**Kick-off memo: box vacuum coater for 150 mm wafers**

Research and pilot lines want to sputter films on small lots of 150 mm wafers without buying a production line. We will build them a box vacuum coater: a batch machine with a front door, run by one operator. Plan on 12 a year.

**Work**
- At least five wafers a batch, one batch in 2.5 hours.
- Two materials in one pump-down, from the customers' own targets, 101.6 mm across and 6.35 mm thick.
- Film thickness even to ±5% over the batch.
- Below 1e-5 mbar before coating; about 3e-3 mbar of argon during it.
- Wafers heated to at least 180 °C. Outside surfaces within reach stay below 55 °C.

**Site**
- With the door shut, no more than 2.6 m wide, 1.7 m deep and 2.3 m high.
- At most 2,000 kg dry, without the customer's backing pump, which connects by KF40. The machine is rolled into place on a flat floor.
- 208 V three-phase, 60 A. Water at 20 °C and 3 to 6 bar, up to 35 l/min. Air at 6 bar. Argon, oxygen and nitrogen in 1/4 inch tube.
- Instruments fit 19 inch rack spaces to EIA-310.

**Safety and service**
- The door opens at least 90° by hand. Coated surfaces come out through it for cleaning.
- Opening the door, or pressing stop, ends source power and all driven motion near the wafers.
- If a rotating machine seizes at full speed, nothing may break loose or tip over.

**Cost and making**
Works cost should stay below 180,000 dollars, bought units included. We are a small vacuum-equipment shop. There is no money for dedicated tooling, and two fitters build each machine.

---

**What the brief loads onto the machine**

- Air on the door: the seal line encloses 820 x 909 mm, so 0.745 m² x 101 kPa = 75 kN.
- A seized high-vacuum pump: I take 16 kN·m as an estimate, to be confirmed by the pump's supplier.
- Heat: 30 l/min warming by 6 K carries 0.5 kg/s x 4.19 x 6 = 12.6 kW.
- Gas: 25 sccm of argon is 0.42 mbar·l/s. At 3e-3 mbar that calls for only 140 l/s, far less than pump-down needs.

**Getting an even film on six wafers**

1. *Sputter upward.* Wafers lie face down above the sources, so flakes fall away from them. Sources in the roof would drop flakes on the film.
2. *Planetary carrier.* On a plain turntable a wafer's inner and outer edges always pass the source at different radii. Six planets on an orbit of 249 mm radius also turn each wafer. The fixed sun gear has 119 teeth and each planet 47, so a wafer repeats its path only after 47 rounds. The wafers pass 287 mm above the targets.
3. *Keep gear dust up.* The gears run above a closed aluminium disc of 660 mm, wider than their 645 mm sweep. Bronze planets run dry on a stainless sun.
4. *Two sources.* Each magnetron has its own supply, limited to 1.5 kW, and its own shutter. The OFHC copper cathode has a ring channel of two 18 x 2 mm ways; 4 l/min runs through it at 0.9 m/s. Its lid is brazed, so no seal lies between water and vacuum.
5. *Heat.* Two 1 kW lamps lie in a polished copper trough. Its cooling pipe is one length and leaves through the floor, with no water joint in the vacuum.

**A box that is affordable at twelve a year**

6. *Welded plate.* Milling an 852 x 625 x 949 mm box from solid aluminium would start from about 1.4 t of billet. The cost aim rules that out. I weld 304L plate: 20 mm walls, 25 mm floor and roof. The back wall, 812 mm across, sees about 0.35 x 0.101 x (812/20)² = 58 MPa at its edges, before local stress at ports. At 12 mm it would see 162 MPa, close to yield.
7. *Bowed door.* The wafer rings sweep 131 mm in front of the seal plane. A flat door would make the box at least that much deeper, some 80 kg more plate, and would itself need about 19 mm to stay at 58 MPa. An 8 mm shell of 532 mm inside radius gives the room instead.
8. *Floating hinge.* On one fixed pin, the hinge side of the seal would have to be set exactly. Two links, each with a second pin, let the door settle flat. The 7 mm cord in a 5.4 mm groove is squeezed 23% when the flanges meet. Tabs stop the swing at 110°.
9. *Cooled skin.* Water jackets cover three walls and the door. The door's 3 mm outer skin sees 0.3 x 548/3 = 55 MPa of hoop stress at 3 bar, and an estimated 100 MPa at its welds.

**Where the pump goes**

10. *Left side.* From port face to pump end the line is 677 mm long. Behind the chamber, with the rack in front, it would make the machine about 2.0 m deep, over the 1.7 m limit. Under the floor only 615 mm is free, and the sources' feeds and the shutters' drives are there. On the left it ends inside the frame.
11. *Gate valve with three positions.* It opens fully to a 1,900 l/s turbopump for pump-down, and stops 28 mm open for sputtering.
12. *Seizure path.* Claw clamps hold torque only by friction, so two pairs of welded lugs bridge the ISO-K400 joint. Their M20 bolts sit at 250 mm radius: 16/0.5 = 32 kN each, 130 MPa on the thread section. Twelve M10 bolts on 310 mm take 8.6 kN each at either face of the gate valve. The floor plate has holes for four M16 floor anchors, 618 mm apart front to back; the two on the lifted side take 13 kN each.

**Standing, rolling and wiring**

13. *Frame.* Posts and bed rails are 50 x 50 x 5 mm S235 tube on a 15 mm floor plate. Mild steel serves the cost aim, since the frame never meets vacuum. Eight castors roll the machine; five M20 screws level it on loose feet.
14. *Rack at the front left.* At the left end, 562 mm wide, it would bring the width to 2.67 m before any electrical boxes, over the 2.6 m limit. In front of the pump bay it keeps the machine at 2.33 m.
15. *Interlocks.* Door, water and vacuum must all be good before the sources get power. A safety relay breaks both poles of the carrier's supply when the door opens or stop is pressed. The speed controller then brakes the carrier's motor through a resistor, and a dump valve lets out the shutters' air.

**Making**

- Frame tubes, bars and angles: sawn, marked out, drilled, welded and powder coated. Tubes shut at both ends have a 4 mm vent hole.
- Chamber walls, their jackets, flat liners and panels: laser-cut, bent where needed.
- Chamber floor and roof, and the flanges of chamber and door: plasma-cut, then milled. Both seal faces are cut after welding, the chamber's after stress relief too, so they need stock left on.
- Large port tubes, door shell, door skin and door liner: rolled from sheet, which needs no tool of its own.
- Round flanges, small ports, housings and spindles: turned. Gears: hobbed from laser-cut blanks.
- Hinge holes: reamed in line on the welded chamber and door.
- Bought: pump, valves, gauges, feedthroughs, supplies, actuators, motor, castors, seals, load centre and controls.

**Assembly**

1. Weld and coat the frame; fit castors and levelling screws.
2. Weld and leak-test the chamber, add its jackets, machine the seal face, clean it.
3. Slide it onto its bearers and bolt it down.
4. Fit wall liners, heater, crystal sensor, shutters, sources, drive and carrier, then the roof liner.
5. Fit reducer, gate valve, pump, foreline and gauges. Wire the lamps, then slide in the floor liner.
6. Hang links and door; set springs and latches. Fit the fascias and the door switch.
7. Fit gas, water and air, then the partition. Screw down the foreline's stay last, so that it isn't strained.
8. Fit rack and electrical boxes; wire; test interlocks; set the shutters' throttles; fit panels.
9. On site, level the machine and set the anchors before the pump runs.

**Check against the brief**

- Wafers a batch: met, six. Batch time of 2.5 hours: to be tested; I expect about two.
- Two materials: met, with two 102.2 mm seats for 101.6 mm targets.
- Evenness, base pressure, sputtering pressure, 180 °C wafers: to be tested.
- Surfaces below 55 °C: to be tested. Chamber roof and floor have no jackets: work out their temperatures before release, and add a jacket or guard wherever a hand could touch more than 55 °C.
- Size: met, 2,333 x 1,516 x 2,030 mm over latches, conduit hangers and motor.
- Mass: 1,550 kg estimated. A piece-by-piece sum comes nearer 1,710 kg, still under 2,000; to be weighed. The eight castors it rolls on are rated 900 kg each.
- Electricity: 16 kW is 44 A at unity power factor; to be measured against 60 A.
- Water: planned at 30 l/min; to be tested.
- Air, gases and KF40: met by the connections provided.
- Rack spaces: met. Widths and hole pitches follow EIA-310, and the instrument panel is five units high: 5 x 44.45 - 0.8 = 221.5 mm. At 200 mm it would not be a whole number of units.
- Door: met, 110°. Hand force: to be tested.
- Liners through the door: to be tried on the first machine.
- Door and stop, for source power and carrier: to be tested. With its supply merely cut, the carrier would coast. So as the supply drops, the speed controller switches the motor onto a braking resistor of 100 ohm: 90 V / 100 = 0.9 A, the motor's full current. Test that the carrier stands still before a hand can reach it.
- Door and stop, for the shutters: missed as drawn. On the other valves' feed their air would stay on when the door opens, and pressing stop would drive them shut. So their two valves have an air feed of their own in the valve island, with a dump valve that door and stop release. The air left in an actuator goes out through its throttles, which pass one chamber's volume in 0.5 s: from 6 bar absolute to 1 takes about 0.5 x ln 6 = 0.9 s. A full swing takes only 0.5 s, so a shutter can still finish it. Each actuator port needs its own dump valve between piston and throttle, released by door and stop; how far a shutter then still swings has to be tested.
- Seizure: bolts sized for 16 kN·m; to be confirmed with the pump's real figure. It relies on the floor anchors.
- Works cost: not costed; a priced parts list with shop hours has to be set against the 180,000 dollars. Welded plate, stock tube, rolled ports and bought vacuum units serve it.
- Dedicated tooling: none in the making plan above.
- Two fitters: not shown. Chamber and door have threads for hoist rings; the lifts and hours are still to be planned.

Weak spots I accept:

- Vented and latched, the door stands 0.8 mm out and its seal is squeezed only 11%, until the vacuum draws it home.
- The magnetrons' water also cools the heater and the carrier's feedthrough, through long narrow loops. Orifices of 2.5 mm in five other returns are meant to keep their share for them. Whether 4 l/min then flows in each loop at 3 bar must still be calculated from its pressure loss.
- The front bed rail's welded ends carry an estimated 79 MPa on the castors, and twice that in a jolt of 2 g.

design.py (build123d, millimetres) builds the pieces and their assembly, and ends with product, the parts list, where each made piece names the folder of its shop programs. Its other words: bodies: what moves as one, the first standing still; joins: how the copies of a body hold; joints: a tree, each at 0 in the pose drawn; stops: copies that meet at the end of a range; couples: gears, screws, belts and cables; springs: their two ends; order: each copy with the way it comes from, and how far; show: about six seconds of the product at work; yearly: how many are made in a year; spec: the ratings, loads, sizes and flows of such a product; drives: what moves each axis; tools: tool points with their payload; harnesses: wires and cables with their ends, holds and runs, cut to length. Part 1 of 13:

FILE: design.py
"""Box vacuum coater: two magnetrons sputter upward onto six 150 mm wafers on a planetary carrier.

x = 0 is the rack's front, y = 0 the fascia, z = 0 the floor. Sizes come first, then the place of each copy (AT), the pieces, the assembly and the product.
"""

from math import acos, asin, atan2, ceil, cos, degrees, hypot, pi, radians, sin, tan

from build123d import *


X, Y, Z = Vector(1, 0, 0), Vector(0, 1, 0), Vector(0, 0, 1)
ADD, CUT = Mode.ADD, Mode.SUBTRACT
BOTH = (-1, 1)

# ---- Standards
PITCH = {3: 0.5, 4: 0.7, 5: 0.8, 6: 1, 8: 1.25, 10: 1.5, 12: 1.75, 20: 2.5}
CLEARANCE = {3: 3.4, 4: 4.5, 4.2: 4.8, 5: 5.5, 6: 6.6, 8: 9, 10: 11, 20: 21}
HEXAGON = {4: (7, 2.8, 3.2), 6: (10, 4, 5.2), 8: (13, 5.3, 6.8), 10: (16, 6.4, 8.4), 20: (30, 12.5, 18)}  # ISO 4017, ISO 4032: across flats, head, nut
CAP_HEAD = {3: (5.5, 2.5), 4: (7, 3), 5: (8.5, 4), 6: (10, 5), 8: (13, 6), 10: (16, 8)}  # ISO 4762: head, key
BUTTON_HEAD = {4: (7.6, 2.5), 5: (9.5, 3)}  # ISO 7380: head, key
THREAD_RELIEF = {8: (6.2, 2.5), 10: (7.7, 3)}  # neck, width
CLINCH_NUT, CLINCH_STANDOFF = (5, 6.4, 8.7), (3, 4.2, 12)  # thread, shank, and body or length
FLANGE_NUT = {8: (17.9, 13, 9.4), 10: (21.8, 15, 11.4)}  # DIN 6927: flange, across flats, height
KF = {25: (40, 26.2, 28, 24), 40: (55, 41.2, 44.5, 40), 50: (75, 52.2, 57, 50)}  # ISO 2861: outside, recess, tube, bore
KF_RIM, KF_RECESS, KF_SLOPE = 3, 2.5, tan(radians(15))
KF_CLAMP = {25: (32, 55), 40: (47, 70), 50: (62, 90)}  # bore, outside
ISO_K = {250: (290, 12, 261), 400: (450, 17, 400)}  # ISO 1609: outside, thickness, recess
ISO_F, ISO_F_CIRCLE, ISO_F_BOLTS = (335, 16, 261), 310, 12  # ISO-F250
ISO_RECESS, ISO_TUBE, ISO_BORE = 4.5, 267, 259
RING_GAP, WIDE_RING_GAP = 3.9, 5.6  # a centring ring's web, to size 250 and above
# Lips, bore, O-ring's inside and cord
CENTRING = {25: (26, 24, 28, 5), 40: (41, 40, 42, 5), 50: (52, 50, 55, 5), 250: (260.7, 258, 266, 5.3), 400: (399.7, 396, 406, 7)}
OUTER_RING = (250, 400)  # the sizes whose flanges also bear on a ring round the O-ring
SHEET, CORNER_GAP = 1.5, 0.2  # panels and boxes
SCREWS = {}  # name: standard, thread, length, and a vent bore where it sits in a blind hole in vacuum

# ---- Frame
FRAME_X, FRAME_Y, TOP = (-775, 1305), (3, 795), 1850
DECK_Z = (118, 133)
DECK = DECK_Z[1]
DECK_LIP = -10
TUBE, TUBE_WALL, TOP_RAIL = 50, 5, 40
POST_X = (FRAME_X[0] + TUBE / 2, 0, FRAME_X[1] - TUBE / 2)
POST_Y = (FRAME_Y[0] + TUBE / 2, FRAME_Y[1] - TUBE / 2)
PUMP_BAY, CHAMBER_BAY = ((a + TUBE / 2, b - TUBE / 2) for a, b in zip(POST_X, POST_X[1:]))
END_BAY = (FRAME_Y[0] + TUBE, FRAME_Y[1] - TUBE)
BED = 748  # the chamber's underside
FRONT_RAIL_Y, RAIL_SEAT = 50, (30, 80)  # the rail runs behind the chamber flange; a block deepens each front post at its end
BEARER_Y, BEARER_X = (FRONT_RAIL_Y + TUBE / 2, END_BAY[1]), (171, 973)
BAR, BAR_WALL, LOW_BAR_Z, HIGH_BAR_Z = 20, 2, 480, 1600
SILL, SILL_T, SILL_Y = 40, 4, 752
PANEL_DEPTH, PANEL_BEND = 20, 3
SERVICE_X = (700, FRAME_X[1] + PANEL_DEPTH)
CASTOR_X, CASTOR_Y, CASTOR_SWIVEL = (-665, 1185), (85, 738), (0, -60, -20, 180, 180, 180, 180, 0)
WHEEL, WHEEL_W, CASTOR_TRAIL, CASTOR_RACE, CASTOR_PLATE, CASTOR_HOLES = 80, 45, 30, 74, (115, 100, 6), (90, 74)
KINGPIN, FORK_HEAD = 16, 16
FOOT_PLATE, FOOT_T, FOOT_POST = (195, 195), 6, (40, 85)
FOOT_SOCKET = (21, 6)  # for the levelling screw's point
FOOT_AT = ((790, 125), (1025, 125), (1000, 335), (1200, 385))
FOOT_AT += ((230, 125), (440, 125))  # behind the lower panel
JACK_THREAD, JACK_X, JACK_Y = 20, (-505, 1025), (60, 680)  # levelling screws: on site they stand in the foot posts, and are locked from below
MIDDLE_JACK_X, JACK_NUT_H = 70, 10  # a fifth stands by the front middle post, and a sixth under the rack's outer side
ANCHOR_HOLE, ANCHOR_X, ANCHOR_Y = 18, (-60, 1275), (90, 708)  # for M16 floor anchors beside the four posts that carry the chamber
VENT, VENT_AT = 4, 60  # in each tube that is welded shut
PARTITION_X, PARTITION_Y, PARTITION_H, PARTITION_LEAN, PARTITION_T = -410, (130, 700), 682, 16, 4
PARTITION_FOOT, PARTITION_LIP = 45, 26
SCREWS |= {"Castor screw": ("ISO4017", 8, 16), "Levelling screw": ("ISO4026", JACK_THREAD, 60)}

# ---- Chamber
CX, CY = 572, 220  # the carrier's axis
INSIDE_W, WALL, SLAB, FLANGE_T = 812, 20, 25, 25  # wall, and floor and roof thickness
BACK, ROOF = 650, 1697
FLOOR, CEILING, CZ = BED + SLAB, ROOF - SLAB, (BED + ROOF) / 2
WALL_X = (CX - INSIDE_W / 2 - WALL, CX + INSIDE_W / 2 + WALL)
WALL_Y = (FLANGE_T, BACK - WALL)
FLANGE_X, FLANGE_Z = (CX - 475, CX + 475), (BED - 30, ROOF + 30)
HINGE_PLATE_X = (FLANGE_X[1], 1205)
GUSSET, GUSSET_T, GUSSET_Z = 190, 12, (845, 1630)
JACKET_Z, SIDE_JACKET_Y, BACK_JACKET_W, JACKET_CORNER = (930, 1610), (70, 570), 690, 28
JACKET_GAP, JACKET_T, JACKET_RIM, JACKET_BARS = 8, 3, 12, 8  # water gap and baffles
JACKET_INLETS = {"Left": -1, "Right": 1, "Back": 1}  # the lower corner, seen from outside; the outlet is diagonally above
PUMP_Y, PUMP_Z, PUMP_PORT_X, PUMP_TUBE_T = 290, 1222, 95, 4
ROUGH_Y, ROUGH_Z, ROUGH_PORT_X = 520, 880, 80
SPARE_PORT_Y, SPARE_PORT_Z = 755, 1255
LOW_PORT_Z, LOW_KF40_X, LOW_KF25_X = 870, 215, (375, 465, 560, 700)
STUB_40, STUB_25 = WALL_X[0] + WALL - ROUGH_PORT_X, 55
LAMP_PORT, GAS_PORT = (505, 590), (635, 590)  # in the floor, under its liner
BASEPLATE_HOLE, BASEPLATE_BOLT = 26, 25.4
ELBOW_H, ELBOW_L, ELBOW_SEAT, WATER_TUBE, WATER_HOSE, WATER_BORE = 35, 37, 14, 12.7, 10, 10
HOSE_BORE = 7.5  # of a fitting, with the hose's end in it
LINER_Z, LINER_T, LINER_GAP = (910, 1640), 1, 10
BAFFLE_D, BAFFLE_CIRCLE, BAFFLE_GAP = 480, 450, 50
ROOF_LINER, LINER_HOLES = (760, 575), (480, 660)
BACK_LINERS, BACK_LINER_PITCH = 4, 193
FLOOR_LINER_Y, FLOOR_LINER_GAP, FLOOR_LINER_HOLES = (35, 626), BAFFLE_GAP, ((330, 70), (330, 470), (80, 470))
HOIST_THREAD, HOIST_PITCH, DOOR_HOIST_PITCH, HOIST_Y = 10, 740, 560, (110, 570)  # for swivel hoist rings
BOLT_WAY = 18  # through the bearer's lower wall
SCREWS |= {"Chamber bolt": ("ISO4762", 10, 16)}

ORBIT = 249  # of the planets, and of the sources under them
SEAT_Z = 1195
TARGET, TARGET_T, TARGET_SEAT = 101.6, 6.35, 102.2  # 4 inch target on its gun seat
FOIL_T = 0.2
CATHODE_D, CATHODE_Z, CATHODE_WEB, CATHODE_CIRCLE = 126, (-21, 2), 4, 114
WATER_WAY, WATER_WAY_H, LID_D, BRAZE_GAP = (26, 62), 2, 65, 0.1  # the ring channel under the target's race track
CENTRE_POCKET, RING_POCKET = 23, (69, 94)
POLE_Z, INSULATOR_Z, HEAD_Z = (-36, -21), (-52, -36), (-62, -52)
HEAD_D, HEAD_CIRCLE = 132, 96
TARGET_CLAMP_Z, TARGET_CLAMP_BORE = (2.5, 9), 97
SHIELD_Z, SHIELD_BORE, SHIELD_D, SHIELD_R = (-68, 12), TARGET_CLAMP_BORE - 2, HEAD_D + 0.2, 3
SCREW_POCKET, SCREW_CAP_T, POCKET_VENT = (10, 8), 2.9, 2
RING_MAGNET, CENTRE_MAGNET, MAGNET_SEAT, MAGNET_PLAY = (70, 90, 15), (22, 15), 1.5, 0.2
STALK_D, STALK_WALL, STALK_BORE, STALK_FOOT = 60.3, 2, 56, (120, 12)
STALK_SEAL, CATHODE_SEAL, BASEPLATE_SEAL = (66, 3), (98, 2), (31, 3)
FEED_TUBE, FEED_TUBE_OFF, FEED_TUBE_Z = (6, 8), 19, (-530, -11)
SHUTTER_D, SHUTTER_ARM, SHUTTER_Z, SHUTTER_T, SHUTTER_SWING = 170, 140, 1230, 1.2, 90
SHUTTER_ARM_W = 60
SHUTTER_POST_D, SHUTTER_POST_Z = 22, FLOOR + 15
STEADY_Z, STEADY_W, STEADY_T, STEADY_PLAY = SEAT_Z - 150, 44, 8, 2
FEED_SHAFT, FEED_SHAFT_Z = 10, (-73, 40)
SHUTTER_SOCKET = FLOOR + FEED_SHAFT_Z[1] - SHUTTER_POST_Z
FEED_COLLAR, FEED_COLLAR_Z = 14, (-12, -6)  # the shoulder that takes the thrust of the air
SMALL_COUPLING = (30, 35, 11, FEED_SHAFT)  # outside, length, hub, bore
BRACKET_W, BRACKET_H, BRACKET_T = 84, 81, 3
ACTUATOR, ACTUATOR_SWITCHES, ACTUATOR_BORES, THROTTLE_ELBOW = (63, 104, 30), 15, 32, (22, 10)  # elbow: from its stem, and over its seat
HEATER_Y, HEATER_Z, HEATER_POSTS = CY + ORBIT, 1360, 280
HEATER_POST_Y, HEATER_PIPE_Y = HEATER_Y + 30, HEATER_Y - 10
HEATER_PIPE_BEND, HEATER_PIPE_TAIL = 20, 95  # its ends reach so far below the floor's upper face
REFLECTOR_L, REFLECTOR_T, LAMP_L, LAMP_PITCH, LAMP_H = 380, 3, 355, 44, 30
LAMP_HOLDER_H, LAMP_GLASS = LAMP_H + 15, (130, 3)
LAMP_PINS, LAMP_PIN_L = 14, 70
CRYSTAL_Z, CRYSTAL_TUBE, CRYSTAL_TUBE_OFF, CRYSTAL_TAIL, CRYSTAL_UNION = 1380, (4, 6), 9, 110, (17, 38, 16)
OSCILLATOR, OSCILLATOR_FLANGE, OSCILLATOR_Y = (25, 60, 20), (62, 3), 300  # under the chamber's floor, beside the crystal's feedthrough
OSCILLATOR_SCREWS, OSCILLATOR_SOCKETS = 50, 36  # pitches
THERMOCOUPLE_Y, THERMOCOUPLE_Z = 380, 1440
CUT_OUT_TABS, CUT_OUT_H = 11, 24
FEED_COVER, FEED_COVER_WALL, FEED_COVER_FLANGE, FEED_COVER_CIRCLE, FEED_COVER_FLAT = (90, 98), 6, 122, 106, 43.5
FEED_CLAMP, FEED_CLAMP_GAP, FEED_CLAMP_DROP, FEED_CLAMP_SCREWS = (56, 16, 10), 1, 45, 18
FEED_UNION, POWER_SOCKET, POWER_PIN = (19.6, 42, 18), 16, 4  # union: outside, length, depth of the tube in it
HEATER_POST_D, HEATER_STUD, TOMMY_HOLE = 25, (10, 14), (6, 10)
POST_CLIP_Z, POST_CLIP_REACH, POST_CLIP_EYE = ((930, 1090, 1250), (1310,)), 26, 5.2  # on the left and the right post
SCREWS |= {"Target screw": ("ISO10642", 4, 16, 1)}

# ---- Carrier drive
DRIVE_HOLE, DRIVE_FLANGE, DRIVE_CIRCLE, DRIVE_DROP, DRIVE_SEAL = 70, (130, 12), 110, 90, (80, 3)
DRIVE_SPIGOT, SUN_RECESS, SUN_TOOLING_CIRCLE = DRIVE_HOLE - 0.06, 3, 280
CARTRIDGE_D, CARTRIDGE_DROP, CARTRIDGE_FLANGE, CARTRIDGE_CIRCLE, CARTRIDGE_SEAL = 48, 70, (76, 6), 62, (50, 2)
CARTRIDGE_BOSS, CARTRIDGE_PORT_Z, CARTRIDGE_STUB, CARTRIDGE_JACKET = (14, 38), 31, 65, (33, 43, (-62, -10))  # its water ports and cut-out seat
SHAFT_D, SHAFT_Z, SHAFT_COLLAR, SHAFT_FLAT, HUB_PIN = 25, (-150, 48), (31, 4), 22, 8
LARGE_COUPLING = (40, 66, 25, 14)  # outside, length, hub, bore
MOUNT_W, MOUNT_T, MOUNT_Y, MOUNT_TOP, MOTOR_Z = 130, 12, 70, 1885, 1800
MOUNT_ANGLE, MOUNT_BOLTS, MOTOR_STAYS = (50, 75, 160), (98, 1752), (60, 1860)  # legs and length; pitch and height of each pair
GEARBOX, MOTOR_D, MOTOR_TOP, MOTOR_OFF, MOTOR_HOLES = (125, 100, 75), 86, 2030, -15, 70
MOTOR_BELL, BRUSH_SLOT = 42, (3, 18, 20)  # height of the end bell; width, length and slant of the slot in each brush cap
MODULE, SUN_TEETH, PLANET_TEETH, GEAR_T, BACKLASH = 3, 119, 47, 8, 0.15
PLANETS, BEARING_PRESS, BEARING_SLIP, BEARING_FLOAT = 6, 0.01, 0.02, 0.5
SHAFT_END = SHAFT_D - 0.03  # f7 in hub and carrier
CARRIER_Z, CARRIER_T, CARRIER_D = 1545, 10, 660
CARRIER_LIP, SHOULDER_BORE = 2, 22  # the carrier reaches so far under the planets' housings; the shoulders there touch only outer rings
HUB_FLANGE, HUB_BOSS = (96, 10), (48, 40)
PLANET_BEARING, PLANET_RACE = (10, 26, 8), 15.1  # 6000
PLANET_HOUSING, PLANET_FLANGE = (36, 45), (62, 10)
SPINDLE_STUD, SPINDLE_SHOULDER, SPIDER_T, HANGER, HANGER_CIRCLE = 12, (14, 10), 3, (12, 45), 186
HANGER_ANGLES, HANGER_HEAD, HANGER_NECK, TWEEZER_GAP = (0, 120, -120), (9, 2), (5, 8), 24
KEYHOLE, KEYHOLE_SLOT, KEYHOLE_SLIDE = 10, 6, 14  # a ring is lifted off its three heads, slid so far, and lowered
WAFER, WAFER_T, WAFER_FLAT = 150, 0.675, 57.5
WAFER_RING, WAFER_POCKET, WAFER_LIP = (204, 5), 150.8, (145, 1.5)  # wafer pocket 150

# ---- Pumping line and gauges
REDUCER_L = 144
CLAW = {250: (10, 10, 30, 52, 6), 400: (12, 12.5, 36, 58, 12)}  # bolt, its axis outside the rim, width, bolt length, count
GATE_FACE, GATE_CASE, GATE_W, GATE_Y, GATE_CAP, GATE_D, GATE_STROKE = 100, 72, 338, (-170, 440), 45, 280, 270
GATE_BONNET = (210, 226)  # the flanges between the case's halves
GATE_THROTTLE, GATE_STOP = 28, (36, 100, (370, 460))  # the gate's third position; the cylinder that stops it there: across, place, span
TORQUE_LUG, TORQUE_LUG_R = (70, 30, 12), 250  # wide, beyond its bolt, thick
LUG_WASHER, SHEAR_NUT_H = (21, 44, 8), 20  # DIN 7349, between each pair of lugs; ISO 7042
TURBO_L, TURBO_FOOT, TURBO_BACKING = 420, 290, (173, 286)  # backing port: from the axis, from the inlet
TURBO_DRIVE = ((-35, 55), (-175, -134), (170, 410))
TURBO_WATER = (140, 90, (250, 330))  # cooling ports: below and beside the axis, from the inlet
ANGLE_VALVE = {25: (50, 43, 167), 40: (65, 52, 211)}  # axis to face, body, height
NIPPLE_L, WELD_STUB, SPARE_STUB = 160, 30, 30
RELIEF_VALVE = (24, 34, 22)  # seat, outlet, height
FORELINE_BLOCK, FORELINE_BORE = (56, 70), 36
HOSE_CREST, HOSE_PITCH, HOSE_CUFF, HOSE_BEND, HOSE_SLANT = 51, 9, 17, 100, (18, 60)  # the foreline's bellows hose, 500 long
FORELINE_STAY, FORELINE_STAY_Z, STAY_SLOT, STAY_SLOT_PITCH = (44, 30, 3), 690, 14, 22  # wide, from the screws to the bend, thick
GAUGES = {"Pirani gauge": (28, 33, 82, 4), "Cold cathode gauge": (30, 63, 100, 31), "Capacitance gauge": (30, 55, 100, 27)}  # neck, head, height, corner
SCREWS |= {"Gate bolt": ("ISO4017", 10, 45), "Shear bolt": ("ISO4017", 20, 55)}
GATE_THREAD = SCREWS["Gate bolt"][2] + 2

# ---- Door, hinges and latches
DOOR_W, OPENING, OPENING_R = 920, (776, 869), 20
BOW_Y, BOW_R = 335, 550  # centre and outer radius of the bow
DOOR_JACKET_T, DOOR_GAP, DOOR_SHELL_T, DOOR_END_T = 3, 7, 8, 15
SHELL_R = BOW_R - DOOR_JACKET_T - DOOR_GAP - DOOR_SHELL_T
DOOR_BAFFLES = ((12, -1), (-11, 1))  # angle, and the end at which it is shut
DOOR_LINER_R, DOOR_LINER_HALF, BOSS_ANGLES, LINER_BOSS = SHELL_R - LINER_GAP - LINER_T, 43, (-38, 0, 38), 12
DOOR_SEAL, DOOR_CORD = (820, 909, 42), 7
DOOR_GROOVE = (6.4, 11.2, 5.4)  # dovetail: mouth, floor, depth; open to the floor's width in the corners, where the cutter enters
RIB_T, RIB_Y, RIB_OFF = 25, -80, (-285, -88, 88, 285)
HANDLE_D, HANDLE_AT = 16, (124, -66)
DOOR_GUSSET_T, DOOR_GUSSET_PITCH, DOOR_GUSSET_TOE = 20, 244, -102
PORT_R = 590
DOOR_PORTS = ((-20.5, 1256), (-2.2, 1328))  # angle and height of each flap's port
WINDOW_DROP, VIEW, FLAP_D, FLAP_R = 113, 46, 66, 498
VIEWPORT_H, GLASS_Z = 12, (6.5, 10.5)
SIDE_ELBOW, DOOR_INLET = (-39, 1629), (27.3, 946)  # angle, height
TOP_JACKET, TOP_JACKET_Y, TOP_ELBOWS, OUTLET_TURN = (374, 50, 5), -133, 324, 20
JUMPER_TUBE, JUMPER_BEND, JUMPER_RISE, JUMPER_LEAD = (9.53, 1.2), 24, 12, 40  # 3/8 inch; it rises from the top elbow to its bend
ADAPTER_SEAT, ADAPTER_NUT, ADAPTER_HEXAGON = 51, (52, 68), 17.5  # along the run from the elbow's axis; across flats
FLAG_Y, FLAG_Z, FLAG_W, SWITCH_GAP = (-95, -31), (1735, 1760), 25, 2
SWITCH_D, SWITCH_L, SWITCH_KEY_T, SWITCH_KEY_STUD = 18, 60, 8, (5, 8)  # the guard switch's barrel, and its coded key on the flag
HINGE_X, FLOAT_X, HINGE_Y, LUG_Y, LUG_HALF = 1140, 1050, -100, -128, 30
HINGE_Z, HINGE_GAP = (FLOOR + RIB_T, CZ + RIB_OFF[3] + RIB_T / 2), 152
HINGE_PIN, KNUCKLE_D, HINGE_BUSH, THRUST = 20, 38, (20, 26, 20), (35, 10)
PIN_PLAY, PIN_TOP, PIN_TAIL, PIN_LEAD, CIRCLIP_GROOVE = 0.04, 22, 16, 1.5, (19, 1.3)  # DIN 471
PIN_COLLAR = (32, 14)  # DIN 705
KNUCKLE_L = HINGE_GAP - THRUST[1] - 0.5
LINK_H, WEB_T, LEVER_H, LEVER_T, LEVER_Y = 124, 10, 146, 8, -172
SPRING_X, SPRING_Y, SPRING_D, SPRING_WIRE, SPRING_COILS = (971, 1076), -150, 22, 3.5, 14
BAR_LUG_X = 905
DOOR_SWING, DOOR_FLOAT, FLOAT_SLOT = 110, (-0.5, 2), (19, 11)  # on its nuts, the latched door lies flat and 0.8 into its O-ring
STOP_TAB, STOP_BAR, STOP_BAR_Y, STOP_LAP = 20, (12, 50), 25, 9
LATCH_X, LATCH_Y, LATCH_Z, LATCH_SLOT = 122, 40, (1068, 1430), 13
LATCH_BOLT, LATCH_EYE, LATCH_PIN = (12, 90), (25, 14), 12  # DIN 444
CLEVIS, CLEVIS_SLOT, CLEVIS_DEPTH = (30, 35, 32), LATCH_EYE[1] + 0.5, 29
KNOB_D, KNOB_L, KNOB_T = 75, 72, 22
SCREWS |= {"Spring rod": ("ROD", 10, 150)}

# ---- Fascias and panels
FASCIA_T, FASCIA_Z, FASCIA_SEAM, FASCIA_END = 3, (FLANGE_Z[1] + 1, TOP), 453, 1310
FASCIA_SCREW_X, FASCIA_SCREW_Z = (465, 925), (1765, 1826)
LEFT_STRIP_X, RIGHT_STRIP_X, RIGHT_STRIP_Z = (2, FLANGE_X[0] - 1), (HINGE_PLATE_X[1] + 1, FASCIA_END), 698
STRIP_SEAMS, STRIP_TAB, STRIP_TAB_Z = (783, 1257), (46, 90, 12), (1186, 1248)
LEFT_STRIP_SCREW_Z, RIGHT_STRIP_SCREW_Z = (775, 1250, 1700), (709, 774, 1300, 1700)
LARGE_BUSHING, SMALL_BUSHING, WALL_BUSHING, SERVICE_BUSHING = (65, 54, 48), (38, 32, 27), (48, 40, 34), (130, 104, 96)  # outside, hole, bore
LOWER_PANEL_X, LOWER_PANEL_Z = (27, 685), (DECK, FLANGE_Z[0] - 10)
LOWER_LOCK_Z, LOWER_PULL_Z, PULL_OFF = 417, 381, 193
LOCK_Z, PULL_Z = 1565, 979
PULL, PULL_CUT, PULL_DEPTH, PULL_WALL, PULL_RAMP = (120, 60), (110, 48), 17, 2, 9
# Flange, hole, recess, grip, cam
LOCKS = {"Panel lock": (52, 44, 9, PANEL_DEPTH + BAR, 68), "Box latch": (28, 22, 0, 24.5, 26), "Rack latch": (30, 22, 0, 61, 45)}
PANEL_PIN, PANEL_PIN_Z, PANEL_TAB, GROMMET_HOLE = (6, 12), 220, 36, 10
HOLDER, HOLDER_AT, HOLDER_SLOT = (36, 54, 50), (-56, 1287), (8, 28)
SERVICE_NOTCH_X, SERVICE_NOTCH_Z = 772, (1100, 1398)
PATCH_X, PATCH_Z = (778, 1285), (1310, 1488)

# ---- Gas, water and air
BULKHEADS = {"Gas": (12, 17, 4.4), "Water": (20, 27, 12)}  # thread, hexagon, bore
BULKHEAD_L, UNION_GRIP, WATER_GASKET_T = 30, 8, 1.2
RESTRICTOR_L, PURGE_ORIFICE = 35, 0.06
GAS_X, GAS_Z, WATER_X, WATER_Z = (750, 800, 850), 420, (782, 866), 315
GAS_TUBE, GAS_BEND, GAS_HOLE = (6.35, 0.9), 20, 6.5
GAS_Y, GAS_DROP_X = (745, 690, 635), (560, 505)
GAS_STAND_X, GAS_STAND_W, GAS_STAND_H, STAND_T, STAND_FOOT = (155, 425), 100, 24, 3, 26
MFC_X, MFC_L, MFC_AXIS, GLAND_L = 350, 124, 12.7, 30  # MFC foot, face seal 1/4
FACE_SEAL, FACE_SEAL_NUT = (14.29, 1.411, 12.7), (19.05, 7.9)  # face seal 1/4: thread 9/16-18 and its length; across flats, and behind the bead
MIXER, MIXER_BORE, MIXER_OUTLET, GAS_VALVE_L, RISER_Z, PURGE_X = (30, 95, 26), 7, 4.5, 60, 330, 60
MANIFOLD, MANIFOLD_Y, MANIFOLD_BORE, MANIFOLD_PORTS, MANIFOLD_PITCH, FITTING_H = (50, 35), (365, 645), 18.5, 8, 28, 24
WATER_STAND_W, WATER_STAND_L, WATER_STAND_FOOT, TALL_STAND_T = 170, 200, 34, 5
WATER_STAND_Y, WATER_VALVE_Y, FIRST_PORT_Y = 540, 715, 600
SOURCE_RETURNS, SOURCE_SWITCH_H = (4, 6), 60  # the magnetrons' ports on the return manifold
THROTTLED_RETURNS, WATER_ORIFICE = (0, 1, 2, 3, 7), 2.5  # those of the three wall jackets, the pump and the door, and their fittings' bore
COUPLING_TAB, COUPLING_Z = (40, 85, 5), (-28, 26)  # behind the fascia's bushings
VENT_TEE_X, VENT_TEE = 700, (14, 28)  # half the run, and the branch
REGULATOR_AT, REGULATOR, REGULATOR_X, AIR_STAND = (1020, 720, 300), 40, (-40, 85), (80, 50)
ISLAND, ISLAND_AT, ISLAND_FOOT, ISLAND_PITCH = (190, 80, 70), (-185, 650), 5, 20
ISLAND_VALVES = {"gate": 2, "throttle": 1, "roughing": 1, "foreline": 1, "vent": 1, "left": 2, "right": 2}  # ports; the first has air while the coil is on

# ---- Rack
RACK_X, RACK_Y, RACK_Z = (FRAME_X[0], 0), (-559, FRAME_Y[0]), (128, 1847)
RACK_POST, RACK_WALL, RACK_TOP_T = 38, 2, 2
RACK_MID = sum(RACK_Y) / 2
RACK_BAY_X, RACK_BAY_Y = ((a + RACK_POST, b - RACK_POST) for a, b in (RACK_X, RACK_Y))
HEADER_Z = (1764, RACK_Z[1] - RACK_TOP_T)
HEADER_SLOTS, HEADER_SLOT_Z = ((-284, -196), (-160, -116)), (1792, 1830)
RACK_RAIL, RACK_RAIL_X = (18, 5), -4
RACK_PANEL_W, RACK_HOLES, RACK_PANEL_T = 482.6, 465.1, 3  # EIA-310
RACK_U, U_HOLES, PANEL_PLAY = 44.45, (6.35, 22.225, 38.1), 0.8  # EIA-310: a unit, and the three holes in it
RACK_GRID = [198 + u * RACK_U for u in range(35)]  # the lower edge of each unit
INSTRUMENT_Z = (RACK_GRID[30] + PANEL_PLAY / 2, RACK_GRID[34] + RACK_U - PANEL_PLAY / 2)
HEATER_PANEL_Z = (RACK_GRID[14] + PANEL_PLAY / 2, RACK_GRID[18] - PANEL_PLAY / 2)
SUPPLY_Z, SUPPLY = tuple(RACK_GRID[u] + PANEL_PLAY / 2 for u in (6, 10)), (432, 3 * RACK_U - PANEL_PLAY, 600)
RACK_SCREW_PITCH = {"Instrument panel": 177.8, "Heater panel": 101.6, "Magnetron supply": 88.9}
SHELF_Z, RUNNER = 1008, (40, 3)
KEYPAD_Z, KEY_PITCH, MENU_KEY_X, OUTPUT_KEY_X, SUPPLY_KNOB_AT = (8, 10), 36, -95, (-141, 89), (152, 10)
RACK_PULL_OFF = 255
RACK_DOOR_Y, RACK_DOOR_Z, RACK_LATCH_AT = (-553, -12), (170, 1780), (-495, 1045)
DOOR_GAP_X, BOX_HINGE, BOX_SWING = 3, (8, 6, 25), 95  # the small doors; hinge: axis from the frame and from the door's edge, knuckle length
# Place in y and z, width and height of the front, depth
INSTRUMENTS = {"Pump controller": (-394, 1610, 208, 122, 180), "Speed controller": (-175, 1660, 90, 82, 90), "Gauge display": (-172, 1562, 104, 46, 120),
               "Heater controller": (-424, 909, 48, 48, 90), "Heater lamp": (-246, 912, 22, 22, 40), "Heater switch": (-244, 856, 30, 30, 45)}
HEATER_CONTROLLER_PITCH = 92
SPEED_BAR, SPEED_BAR_AT, SPEED_BAR_STEP = (28, 4.5, 9), (15, -3), (6, 6)  # a segment and their number
STOP_BUTTON_AT, STOP_HEAD = (-416, 1810), 60
ARM_X, ARM_Y, ARM_Z, ARM_L, ARM_W, ARM_H = 24, -540, 1476, 185, 24, 38
RIVET_NUT, RIVET_NUT_HEAD = (6.9, 11.9, 5.5), (7.9, 0.6)  # M5: body, its length, length of the thread

# ---- Electrical boxes on the left end
BREAKER_Y, BREAKER_Z, BREAKER_DEPTH = (412, 779), (826, 1832), 90
BREAKER_FIELD, BREAKER_DOOR, BREAKER_DOOR_AT, BREAKER_SWING = 7, (250, 806), (9, -57), 120
TYPE_PLATE, TYPE_PLATE_AT = (75, 14, 2), (205, 1147)
BREAKER_KNUCKLE, BREAKER_HINGE_PITCH, BREAKER_LATCH_X = 13, 308, 84
MAIN_BREAKER, BRANCH_BREAKER, BREAKER_SHOULDER = (110, 120), (76, 57), 15
DEAD_FRONT, DEAD_FRONT_Y, DEAD_FRONT_Z = (170, 460), 80, -7
# From the back, z, diameter
KNOCKOUTS = ((26, 1697, 34), (26, 1697, 22), (64, 1672, 28), (26, 1652, 22), (64, 1631, 28), (26, 1620, 22), (22, 1060, 20), (22, 1028, 20), (22, 990, 26))
KNOCKOUT_PLUGS, CONDUIT_HOLE = ((54, 1032, 28), (54, 991, 28), (42, 900, 62)), (45, 1766, 64)
PILOT_KNOCKOUTS = ((65, 1721, 7), (58, 1698, 7))
CLINCHES = ((55, 1820, 10), (73, 1820, 10))  # they hold the top wall
HANGER_X, HANGER_Z, CONDUIT = -818, (848, 1432), 56
CONTROL_Y, CONTROL_Z, CONTROL_DEPTH, BOX_LIP = (258, 775), (186, 820), 196, 18
WINDOW, WINDOW_OFF, WINDOW_T = (400, 540), -9, 3
JUNCTION_Y, JUNCTION_Z, JUNCTION_DEPTH = (142, 404), (822, 1083), 145
MOUNTING_PLATE, PLATE_SPACER = (470, 585, 2), LINER_GAP
RAIL_ROWS, RAIL_L, JUNCTION_RAIL_L, RAIL_H = (180, -30), 420, 200, 7.5  # EN 60715, 35 x 7.5
RAIL_UNITS = {"Controller": (0, -160, 1, 90, 100, 75), "Controller module": (0, -92, 7, 40, 100, 120), "Control supply": (1, -175, 1, 60, 125, 115),
              "Safety relay": (1, -122, 2, 22.5, 100, 115), "Terminal group": (1, -40, 4, 62, 50, 45)}  # row, first at, count, w, h, depth
# Places, w, h, depth
JUNCTION_UNITS = {"Contactor": ((-70, -23, 24), 45, 86, 100), "Lamp relay": ((62,), 22.5, 86, 100), "Earth terminal": ((87,), 24, 50, 45)}
DUCT, DUCT_ROWS = (420, 40, 60), (80, -130)
CONVERTER, CONVERTER_AT = (85, 180, 36), (-872, 315)  # on the control box's side: x, z
BOARD, BOARD_AT = (160, 100, 1.6), (60, -220)
BOARD_HOLES = [(i * (BOARD[0] / 2 - 5), j * (BOARD[1] / 2 - 5)) for i in (-1, 0, 1) for j in BOTH]
BOARD_PLUGS = {"J1": ("SAFE", "0V", "+24V"), "J2": ("DOOR", "+24VF", "0V"), "J3": ("WATER", "+24VF", "FLOW_1", "FLOW_1", "FLOW_2", "FLOW_2"),
               "J4": ("VACUUM", "+24VF", "ENABLE", "ENABLE", "ENABLE", "DRIVE"), "J5": ("SAFE", "DOOR_OK", "WATER_OK", "VACUUM_OK")}
SCREWS |= {"Board screw": ("ISO4762", 3, 6), "Cover screw": ("TAPPING", 4.2, 9.5)}

# ---- Protective earth, sockets and cable ties
EARTH_STUD, EARTH_RING = (6, 16), 1.2  # room for the ring terminal under the nut
SOCKET_H, ROUND_SOCKETS = 4, {"M8": 8, "M12": 12, "M17": 17, "BNC": 10, "SMA": 6, "HN": 19}
TIE_MOUNT = (28, 6)

# ---- Stock parts that serve in several places
COMMON = {
    "Button screw M5": ("Fascia screw", "End plate screw", "Box screw", "Rail screw", "Junction rail screw", "Foreline stay screw"),
    "Black button screw M5": ("Strip screw", "Rack screw", "Post screw"),
    "Long button screw M5": ("Arm screw", "Mounting plate screw"),
    "Socket screw M4": ("Actuator screw", "Gas part screw", "Regulator screw", "Holder screw", "Converter screw"),
    "Long vented screw M4": ("Cathode screw", "Feed clamp screw", "Planet housing screw"),
    "Vented screw M8": ("Stalk screw", "Roof screw", "Mount bolt"),
    "Socket screw M5": ("Feed cover screw", "Cartridge screw", "Island screw", "Actuator bracket screw", "Service panel screw", "Rack bolt",
                        "Oscillator screw"),
    "Socket screw M6": ("Stand screw", "Partition screw"),
    "Socket screw M6x25": ("Motor screw", "Carrier screw"),
    "Socket screw M6x40": ("Stay screw", "Manifold screw"),
    "Set screw M4": ("Small coupling screw", "Flap set screw"),
    "Set screw M6": ("Post set screw", "Collar set screw", "Large coupling screw"),
    "Vented screw M4": ("Shutter screw", "Lamp holder screw", "Hanger screw", "Shield screw"),
    "Vented screw M5x8": ("Reflector screw", "Door liner screw"),
    "Short vented screw M5": ("Insulator screw", "Sun screw"),
    "Vented screw M5": ("Liner screw", "Head screw"),
    "Long vented screw M5": ("Baffle screw", "Floor liner screw"),
    "Short spacer": ("Liner spacer", "Plate spacer"),
    "Long spacer": ("Baffle spacer", "Floor liner spacer"),
    "Magnetron seal": ("Insulator seal", "Stalk seal"),
    "Water union": ("Feed union", "Heater union", "Cartridge union"),
    "Spindle nut": ("Gear nut", "Spider nut"),
    "Face seal gland": ("Line gland", "Mixer gland", "Purge gland"),
    "Small stub": ("Chamber stub", "Gauge flange"),
    "Latch nut": ("Box latch nut", "Rack latch nut"),
    "Clinch nut": ("End plate nut", "Rail nut"),
    "Large bulkhead nut": ("Water bulkhead nut", "Coupling nut"),
}
SCREWS |= {"Button screw M5": ("ISO7380", 5, 8), "Black button screw M5": ("ISO7380", 5, 10), "Long button screw M5": ("ISO7380", 5, 20),
           "Socket screw M4": ("ISO4762", 4, 10), "Socket screw M5": ("ISO4762", 5, 12), "Socket screw M6": ("ISO4762", 6, 12),
           "Socket screw M6x25": ("ISO4762", 6, 25), "Socket screw M6x40": ("ISO4762", 6, 40),
           "Set screw M4": ("ISO4026", 4, 6), "Set screw M6": ("ISO4026", 6, 8), "Long vented screw M4": ("ISO4762", 4, 20, 1),
           "Vented screw M4": ("ISO4762", 4, 10, 1), "Vented screw M5x8": ("ISO4762", 5, 8, 1.2), "Short vented screw M5": ("ISO4762", 5, 16, 1.2),
           "Vented screw M5": ("ISO4762", 5, 20, 1.2), "Long vented screw M5": ("ISO4762", 5, 60, 1.2), "Vented screw M8": ("ISO4762", 8, 25, 2)}
STOCK_SCREWS = dict(SCREWS)
SCREWS |= {use: sizes for name, sizes in STOCK_SCREWS.items() for use in COMMON.get(name, ())}


# ======== Places ========

AT = {}  # piece: the place of each copy


def at(x, y, z, up=Z, right=None):
    """A place whose own z points along up. On a wall its own y points to the ceiling."""
    return Plane(origin=(x, y, z), x_dir=right or (X if abs(up.Z) > 0.99 else Z.cross(up)), z_dir=up).location


def on(piece, *steps):
    """Places given in the coordinates of each copy of a piece, or of each of a list of places."""
    return [place * step for place in (AT[piece] if isinstance(piece, str) else piece) for step in steps]


def circle_of(count, d, z, start=0, up=Z):
    return [Rot(0, 0, start + 360 * k / count) * at(d / 2, 0, z, up) for k in range(count)]


def behind(sheet, t, *screws):
    """The places on the back of a sheet, t thick, where these screws come through."""
    face = AT[sheet][0]
    return [face * at(x, y, -t, -Z) for screw in screws for x, y, _ in ((face.inverse() * place).position for place in AT[screw])]


def mid(span):
    return (span[0] + span[1]) / 2


def size(span):
    return span[1] - span[0]


def lift(z):
    return Pos(0, 0, z)


KF_JOINTS = {25: [], 40: [], 50: []}  # the face of each joint's first flange; its x points to the clamp's bolt


# ---- Frame
AT["Floor plate"] = [at(0, 0, DECK_Z[0])]
AT["Front left post"], AT["Front middle post"], AT["Front right post"] = ([at(x, POST_Y[0], DECK)] for x in POST_X)
AT["Back left post"] = [at(POST_X[0], POST_Y[1], DECK)]
AT["Back post"] = [at(x, POST_Y[1], DECK) for x in POST_X[1:]]
AT["Front top rail"], AT["Back top rail"] = ([at(FRAME_X[0], y, TOP - TOP_RAIL / 2, X)] for y in POST_Y)
AT["End top rail"] = [at(POST_X[0], END_BAY[0], TOP - TOP_RAIL / 2, Y)]
AT["Cross rail"] = [at(x, END_BAY[0], TOP - TOP_RAIL / 2, Y) for x in POST_X[1:]]
AT["Bed rail"] = [at(CHAMBER_BAY[0], y, BED - TUBE / 2, X) for y in (FRONT_RAIL_Y, POST_Y[1])]
AT["Rail seat"] = [at(x, END_BAY[0], BED - TUBE / 2) for x in POST_X[1:]]
AT["Bearer"] = [at(x, BEARER_Y[0], BED - TUBE / 2, Y) for x in BEARER_X]
AT["Long lock bar"] = [at(CHAMBER_BAY[0], PANEL_DEPTH + BAR / 2, LOW_BAR_Z, X), at(CHAMBER_BAY[0], FRAME_Y[1] - BAR / 2, HIGH_BAR_Z, X)]
AT["Short lock bar"] = [at(PUMP_BAY[0], FRAME_Y[1] - BAR / 2, HIGH_BAR_Z, X)]
AT["End lock bar"] = [at(FRAME_X[1] - BAR / 2, END_BAY[0], HIGH_BAR_Z, Y)]
AT["Sill"] = [at(PUMP_BAY[0], SILL_Y + SILL, DECK, X, Z)]
AT["Castor plate"] = [at(x, y, DECK_Z[0]) for x in CASTOR_X for y in CASTOR_Y]
AT["Foot plate"] = [at(x, y, DECK) for x, y in FOOT_AT]
AT["Foot post"] = on("Foot plate", lift(FOOT_T))
JACK_POINTS = [at(x, y, DECK) for x in JACK_X for y in JACK_Y] + [at(MIDDLE_JACK_X, JACK_Y[0], DECK)]
RACK_JACK = at(mid(RACK_X), RACK_Y[0] + JACK_Y[0], RACK_Z[0])
AT["Levelling screw"] = on([*JACK_POINTS, RACK_JACK], lift(-0.5))
AT["Levelling nut"] = [at(place.position.X, place.position.Y, DECK_Z[0], -Z) for place in AT["Levelling screw"]]
AT["Partition"] = [at(PARTITION_X, mid(PARTITION_Y), DECK)]
AT["Partition screw"] = on("Partition", *[Pos(-25, y, PARTITION_T) for y in (-240, 0, 240)])


def on_partition(side, y, z, along=Z):
    """A place on the partition's left (-1) or right (1) face."""
    slope = AT["Partition"][0] * lift(PARTITION_T / 2) * Rot(0, PARTITION_LEAN, 0)
    return slope * at(side * PARTITION_T / 2, y - mid(PARTITION_Y), (z - DECK) / cos(radians(PARTITION_LEAN)), X * side, along)


# ---- Chamber
AT["Chamber floor"] = [at(CX, FLANGE_T, BED)]
AT["Chamber roof"] = [at(CX, FLANGE_T, CEILING)]
AT["Left wall"] = [at(WALL_X[0], mid(WALL_Y), CZ, -X)]
AT["Right wall"] = [at(WALL_X[1], mid(WALL_Y), CZ, X)]
AT["Back wall"] = [at(CX, BACK, CZ, Y)]
AT["Chamber flange"] = [at(CX, 0, CZ, -Y)]
AT["Hinge plate"] = [at(mid(HINGE_PLATE_X), 0, CZ, -Y)]
AT["Gusset"] = [at(WALL_X[1], FLANGE_T, z) for z in GUSSET_Z]
AT["Chamber bolt"] = [at(x, y, BED - TUBE_WALL, -Z) for x in BEARER_X for y in (130, 570)]
AT["Left jacket frame"] = [at(WALL_X[0], mid(SIDE_JACKET_Y), mid(JACKET_Z), -X)]
AT["Right jacket frame"] = [at(WALL_X[1], mid(SIDE_JACKET_Y), mid(JACKET_Z), X)]
AT["Back jacket frame"] = [at(CX, BACK, mid(JACKET_Z), Y)]
JACKET_PORTS = {}  # inlet and outlet, each with its x downward
for wall, width in (("Left", size(SIDE_JACKET_Y)), ("Right", size(SIDE_JACKET_Y)), ("Back", BACK_JACKET_W)):
    AT[f"{wall} jacket cover"] = on(f"{wall} jacket frame", lift(JACKET_GAP))
    JACKET_PORTS[wall] = on(f"{wall} jacket cover", *[at(-s * JACKET_INLETS[wall] * (width / 2 - JACKET_CORNER), s * (size(JACKET_Z) / 2 - JACKET_CORNER),
        JACKET_T, Z, -Y) for s in BOTH])
AT["Wall tee"] = [JACKET_PORTS["Back"][0] * Rot(0, 0, -90)]
AT["Wall elbow"] = [JACKET_PORTS["Left"][0] * Rot(0, 0, -90), JACKET_PORTS["Left"][1], *JACKET_PORTS["Right"], JACKET_PORTS["Back"][1]]
PUMP_PORT, SPARE_PORT, ROUGH_PORT = at(PUMP_PORT_X, PUMP_Y, PUMP_Z, -X), at(CX, SPARE_PORT_Y, SPARE_PORT_Z, Y), at(ROUGH_PORT_X, ROUGH_Y, ROUGH_Z, -X)
LOW_KF40 = at(LOW_KF40_X, WALL_Y[1] + STUB_40, LOW_PORT_Z, Y, Z)
LOW_KF25 = [at(x, WALL_Y[1] + STUB_25, LOW_PORT_Z, Y, Z) for x in LOW_KF25_X]

FLOOR_KF25 = at(*LAMP_PORT, FLOOR - STUB_25, -Z)
OVER = Rot(180, 0, 0)
KF_JOINTS[40] += [LOW_KF40, ROUGH_PORT]
KF_JOINTS[25] += [*LOW_KF25, FLOOR_KF25]
AT["Pump port flange"] = [PUMP_PORT * OVER]
AT["Pump port tube"] = on("Pump port flange", lift(ISO_K[400][1]))
AT["Spare port"] = [SPARE_PORT * OVER]
AT["Large stub"] = on([LOW_KF40, ROUGH_PORT], OVER)
AT["Chamber stub"] = on([*LOW_KF25, FLOOR_KF25], OVER)
AT["Left liner"] = [at(WALL_X[0] + WALL + LINER_GAP, mid(WALL_Y), mid(LINER_Z), X)]
AT["Right liner"] = [at(WALL_X[1] - WALL - LINER_GAP, mid(WALL_Y), mid(LINER_Z), -X)]
AT["Back liner"] = [at(CX + BACK_LINER_PITCH * (k - (BACK_LINERS - 1) / 2), WALL_Y[1] - LINER_GAP, mid(LINER_Z), -Y) for k in range(BACK_LINERS)]
AT["Roof liner"] = [at(CX, mid(WALL_Y), CEILING - LINER_GAP, -Z, Y)]
AT["Liner spacer"] = on(AT["Left liner"] + AT["Right liner"] + AT["Roof liner"],
                        *[Pos(i * LINER_HOLES[0] / 2, j * LINER_HOLES[1] / 2, -LINER_GAP) for i in BOTH for j in BOTH])
AT["Liner spacer"] += on("Back liner", *[Pos(0, s * LINER_HOLES[1] / 2, -LINER_GAP) for s in BOTH])
AT["Liner screw"] = on("Liner spacer", lift(LINER_GAP + LINER_T))
AT["Floor liner"] = [at(CX, 0, FLOOR + FLOOR_LINER_GAP)]
AT["Floor liner spacer"] = on("Floor liner", *[Pos(s * x, y, -FLOOR_LINER_GAP) for x, y in FLOOR_LINER_HOLES for s in BOTH])
AT["Floor liner screw"] = on("Floor liner spacer", lift(FLOOR_LINER_GAP + SHEET))
AT["Baffle"] = [at(WALL_X[0] + WALL + BAFFLE_GAP, PUMP_Y, PUMP_Z, X)]
AT["Baffle spacer"] = on("Baffle", *circle_of(4, BAFFLE_CIRCLE, -BAFFLE_GAP, 45))
AT["Baffle screw"] = on("Baffle spacer", lift(BAFFLE_GAP + SHEET))


# ---- Magnetrons, shutters, lamps and crystal
AT["Cathode"] = [at(CX + s * ORBIT, CY, SEAT_Z) for s in BOTH]
AT["Target"] = on("Cathode", lift(FOIL_T))
AT["Cathode lid"] = on("Cathode", lift(CATHODE_Z[0]))
AT["Target foil"] = AT["Target clamp"] = AT["Pole plate"] = AT["Insulator"] = AT["Stalk head"] = AT["Anode shield"] = AT["Cathode"]
AT["Ring magnet"] = AT["Centre magnet"] = on("Cathode", lift(POLE_Z[1] - MAGNET_SEAT))
AT["Cathode seal"] = on("Cathode", lift(CATHODE_Z[0] + 0.5))
AT["Stalk foot"] = on("Cathode", lift(FLOOR - SEAT_Z))
AT["Stalk"] = on("Stalk foot", lift(STALK_FOOT[1]))
AT["Insulator seal"] = on("Cathode", lift(INSULATOR_Z[1] - 0.75), lift(INSULATOR_Z[0] + 0.75))
AT["Stalk seal"] = on("Stalk foot", lift(0.75))
AT["Feed tube"] = on("Cathode", *[Pos(s * FEED_TUBE_OFF, 0, FEED_TUBE_Z[0]) for s in BOTH])
AT["Stalk screw"] = on("Stalk foot", *circle_of(4, HEAD_CIRCLE, STALK_FOOT[1]))  # between the feed cover's screws, which come from the air side
AT["Head screw"] = on("Cathode", *circle_of(4, HEAD_CIRCLE, HEAD_Z[0], 0, -Z))
AT["Insulator screw"] = on("Cathode", *circle_of(4, HEAD_CIRCLE, INSULATOR_Z[0] + SCREW_POCKET[1], 45, -Z))
AT["Insulator cap"] = on("Insulator screw", lift(SCREW_POCKET[1] - SCREW_CAP_T))
AT["Cathode screw"] = on("Cathode", *circle_of(6, CATHODE_CIRCLE, POLE_Z[0] + 4.5, 30, -Z))
AT["Target screw"] = on("Cathode", *circle_of(6, CATHODE_CIRCLE, TARGET_CLAMP_Z[1]))
AT["Shield screw"] = on("Cathode", *circle_of(3, SHIELD_D + 2 * SHEET, mid(HEAD_Z), 30, X))
AT["Feed cover"] = on("Stalk foot", lift(-SLAB) * OVER)
AT["Feed cover screw"] = on("Feed cover", *circle_of(4, FEED_COVER_CIRCLE, FEED_COVER_WALL, 45))
AT["Feed clamp"] = on("Feed cover", *[at(0, s * FEED_CLAMP_GAP / 2, FEED_CLAMP_DROP, Y * s) for s in BOTH])
AT["Feed clamp screw"] = on("Feed clamp", Pos(FEED_CLAMP_SCREWS / 2, 0, FEED_CLAMP[2]))
AT["Feed union"] = on("Feed tube", lift(FEED_UNION[2]) * OVER)
AT["Power socket"] = on("Feed cover", at(0, FEED_COVER_FLAT, FEED_CLAMP_DROP, Y))
SHUTTER_PORTS = [at(CX + s * ORBIT, CY + SHUTTER_ARM, FLOOR, Z, -Y) for s in BOTH]
AT["Pipe feedthrough"] = [at(CX + s * HEATER_POSTS / 2, HEATER_PIPE_Y, FLOOR) for s in BOTH]
BASEPLATE_PORTS = [*SHUTTER_PORTS, at(CX, CY, FLOOR), at(CX, THERMOCOUPLE_Y, FLOOR), *AT["Pipe feedthrough"]]
AT["Shutter feedthrough"] = AT["Shutter shaft"] = SHUTTER_PORTS
AT["Crystal sensor"], AT["Thermocouple"] = ([port] for port in BASEPLATE_PORTS[2:4])
AT["Crystal union"] = on("Crystal sensor", *[at(s * CRYSTAL_TUBE_OFF, 0, CRYSTAL_UNION[2] - CRYSTAL_TAIL, -Z) for s in BOTH])
AT["Crystal oscillator"] = [at(CX, OSCILLATOR_Y, BED, -Z, X)]
AT["Oscillator screw"] = on("Crystal oscillator", *[Pos(s * OSCILLATOR_SCREWS / 2, 0, OSCILLATOR_FLANGE[1]) for s in BOTH])
AT["Baseplate seal"] = on(BASEPLATE_PORTS, lift(0.75))
AT["Baseplate nut"] = on(BASEPLATE_PORTS, lift(-SLAB) * OVER)
AT["Shutter post"] = on(SHUTTER_PORTS, lift(SHUTTER_POST_Z - FLOOR))
AT["Post set screw"] = on("Shutter post", at(FEED_SHAFT / 2 - 1 + SCREWS["Post set screw"][2], 0, 12, X))
AT["Shutter steady"] = on("Cathode", lift(STEADY_Z - SEAT_Z))
AT["Shutter blade"] = on(SHUTTER_PORTS, lift(SHUTTER_Z - FLOOR))
AT["Shutter screw"] = on("Shutter blade", *[Pos(s * 5, 0, SHUTTER_T) for s in BOTH])
AT["Actuator bracket"] = on(SHUTTER_PORTS, lift(-SLAB))
AT["Actuator bracket screw"] = on("Actuator bracket", *[at(s * (BRACKET_W / 2 + 20), 0, -BRACKET_T, -Z) for s in BOTH])
AT["Actuator case"] = AT["Actuator shaft"] = on("Actuator bracket", lift(-BRACKET_H))
ACTUATOR_AIR = [at(s * ACTUATOR_BORES / 2, ACTUATOR[1] / 2, -ACTUATOR[2] / 2, Y) for s in BOTH]
AT["Air throttle"] = on("Actuator case", *ACTUATOR_AIR)
THROTTLE_MOUTH = at(0, -THROTTLE_ELBOW[0], THROTTLE_ELBOW[1], -Y)
AT["Actuator screw"] = on("Actuator case", *circle_of(2, 40, BRACKET_T))


def place_coupling(name, places, sizes):
    """A jaw coupling about each place: two like hubs, the spider, and a set screw on each shaft's flat."""
    _, length, hub, shaft = sizes
    AT[f"{name} spider"] = places
    AT[f"{name} hub"] = on(places, lift(-length / 2), OVER * lift(-length / 2))
    AT[f"{name} screw"] = on(f"{name} hub", at(shaft / 2 - 1 + SCREWS[f"{name} screw"][2], 0, hub / 2, X))


place_coupling("Small coupling", on(SHUTTER_PORTS, lift(FEED_SHAFT_Z[0] + SMALL_COUPLING[2] - SMALL_COUPLING[1] / 2)), SMALL_COUPLING)
AT["Heater post"] = [at(CX + s * HEATER_POSTS / 2, HEATER_POST_Y, FLOOR) for s in BOTH]
AT["Post clip"] = [post * at(0, 0, z - FLOOR, Z, Y) for post, heights in zip(AT["Heater post"], POST_CLIP_Z) for z in heights]
AT["Reflector"] = [at(CX, HEATER_Y, HEATER_Z)]
AT["Reflector screw"] = on("Heater post", lift(HEATER_Z + REFLECTOR_T - FLOOR))
PIPE_ENDS, PIPE_CORNERS = (on("Pipe feedthrough", lift(z)) for z in (-HEATER_PIPE_TAIL, HEATER_Z - FLOOR - FEED_TUBE[1] / 2))
HEATER_PIPE = [place.position for place in (PIPE_ENDS[0], *PIPE_CORNERS, PIPE_ENDS[1])]
AT["Heater pipe"] = PIPE_ENDS[:1]
AT["Heater union"] = on(PIPE_ENDS, lift(FEED_UNION[2]) * OVER)
AT["Lamp"] = on("Reflector", *[Pos(0, s * LAMP_PITCH / 2, REFLECTOR_T + LAMP_H) for s in BOTH])
AT["Lamp holder"] = on("Lamp", *[Pos(s * (LAMP_L / 2 - 10), 0, -LAMP_H) for s in BOTH])
AT["Lamp holder screw"] = on("Lamp holder", at(0, 0, -REFLECTOR_T, -Z))
AT["Lamp glass"] = on("Reflector", lift(REFLECTOR_T + LAMP_HOLDER_H))


# ---- Carrier drive
AT["Drive housing"] = AT["Carrier feedthrough"] = AT["Drive shaft"] = [at(CX, CY, ROOF)]
AT["Drive seal"] = on("Drive housing", lift(-0.75))
AT["Cartridge seal"] = on("Drive housing", lift(DRIVE_FLANGE[1] + 0.5))
AT["Cartridge screw"] = on("Drive housing", *circle_of(4, CARTRIDGE_CIRCLE, DRIVE_FLANGE[1] + CARTRIDGE_FLANGE[1], 45))
CARTRIDGE_PORTS = [at(0, s * CARTRIDGE_CIRCLE / 2, CARTRIDGE_PORT_Z, X) for s in BOTH]
CUT_OUT_SEAT = at(-CARTRIDGE_FLANGE[0] / 2, 0, CARTRIDGE_PORT_Z, -X)
AT["Cartridge union"] = on(on("Carrier feedthrough", *CARTRIDGE_PORTS), lift(CARTRIDGE_STUB - FEED_UNION[2]))
AT["Lamp cut-out"] = on("Carrier feedthrough", CUT_OUT_SEAT)
AT["Mount foot"] = [at(CX - MOUNT_ANGLE[2] / 2, CY + MOUNT_Y + MOUNT_T, ROOF, X)]
AT["Mount upright"] = [at(CX, CY + MOUNT_Y, ROOF, Y)]
AT["Mount bolt"] = on("Mount upright", *[Pos(s * MOUNT_BOLTS[0] / 2, MOUNT_BOLTS[1] - ROOF, 2 * MOUNT_T) for s in BOTH])
AT["Motor stay"] = [at(CX + s * MOTOR_STAYS[0] / 2, CY + GEARBOX[1] / 2, MOTOR_STAYS[1], Y) for s in BOTH]
AT["Stay screw"] = on("Motor stay", lift(MOUNT_Y + MOUNT_T - GEARBOX[1] / 2))
AT["Mount shelf"] = [at(CX, CY, MOTOR_Z - MOUNT_T)]
AT["Roof screw"] = on("Drive housing", *circle_of(6, DRIVE_CIRCLE, DRIVE_FLANGE[1])) + [at(CX + s * 45, CY + MOUNT_Y + 42, ROOF + MOUNT_T) for s in BOTH]
AT["Motor case"] = AT["Motor shaft"] = [at(CX, CY, MOTOR_Z)]
MOTOR_ENTRY = at(MOTOR_OFF + MOTOR_D / 2 + 4, 0, MOTOR_TOP - MOTOR_Z - 50, X)
AT["Motor screw"] = on("Mount shelf", *[at(i * MOTOR_HOLES / 2, j * MOTOR_HOLES / 2, 0, -Z) for i in BOTH for j in BOTH])
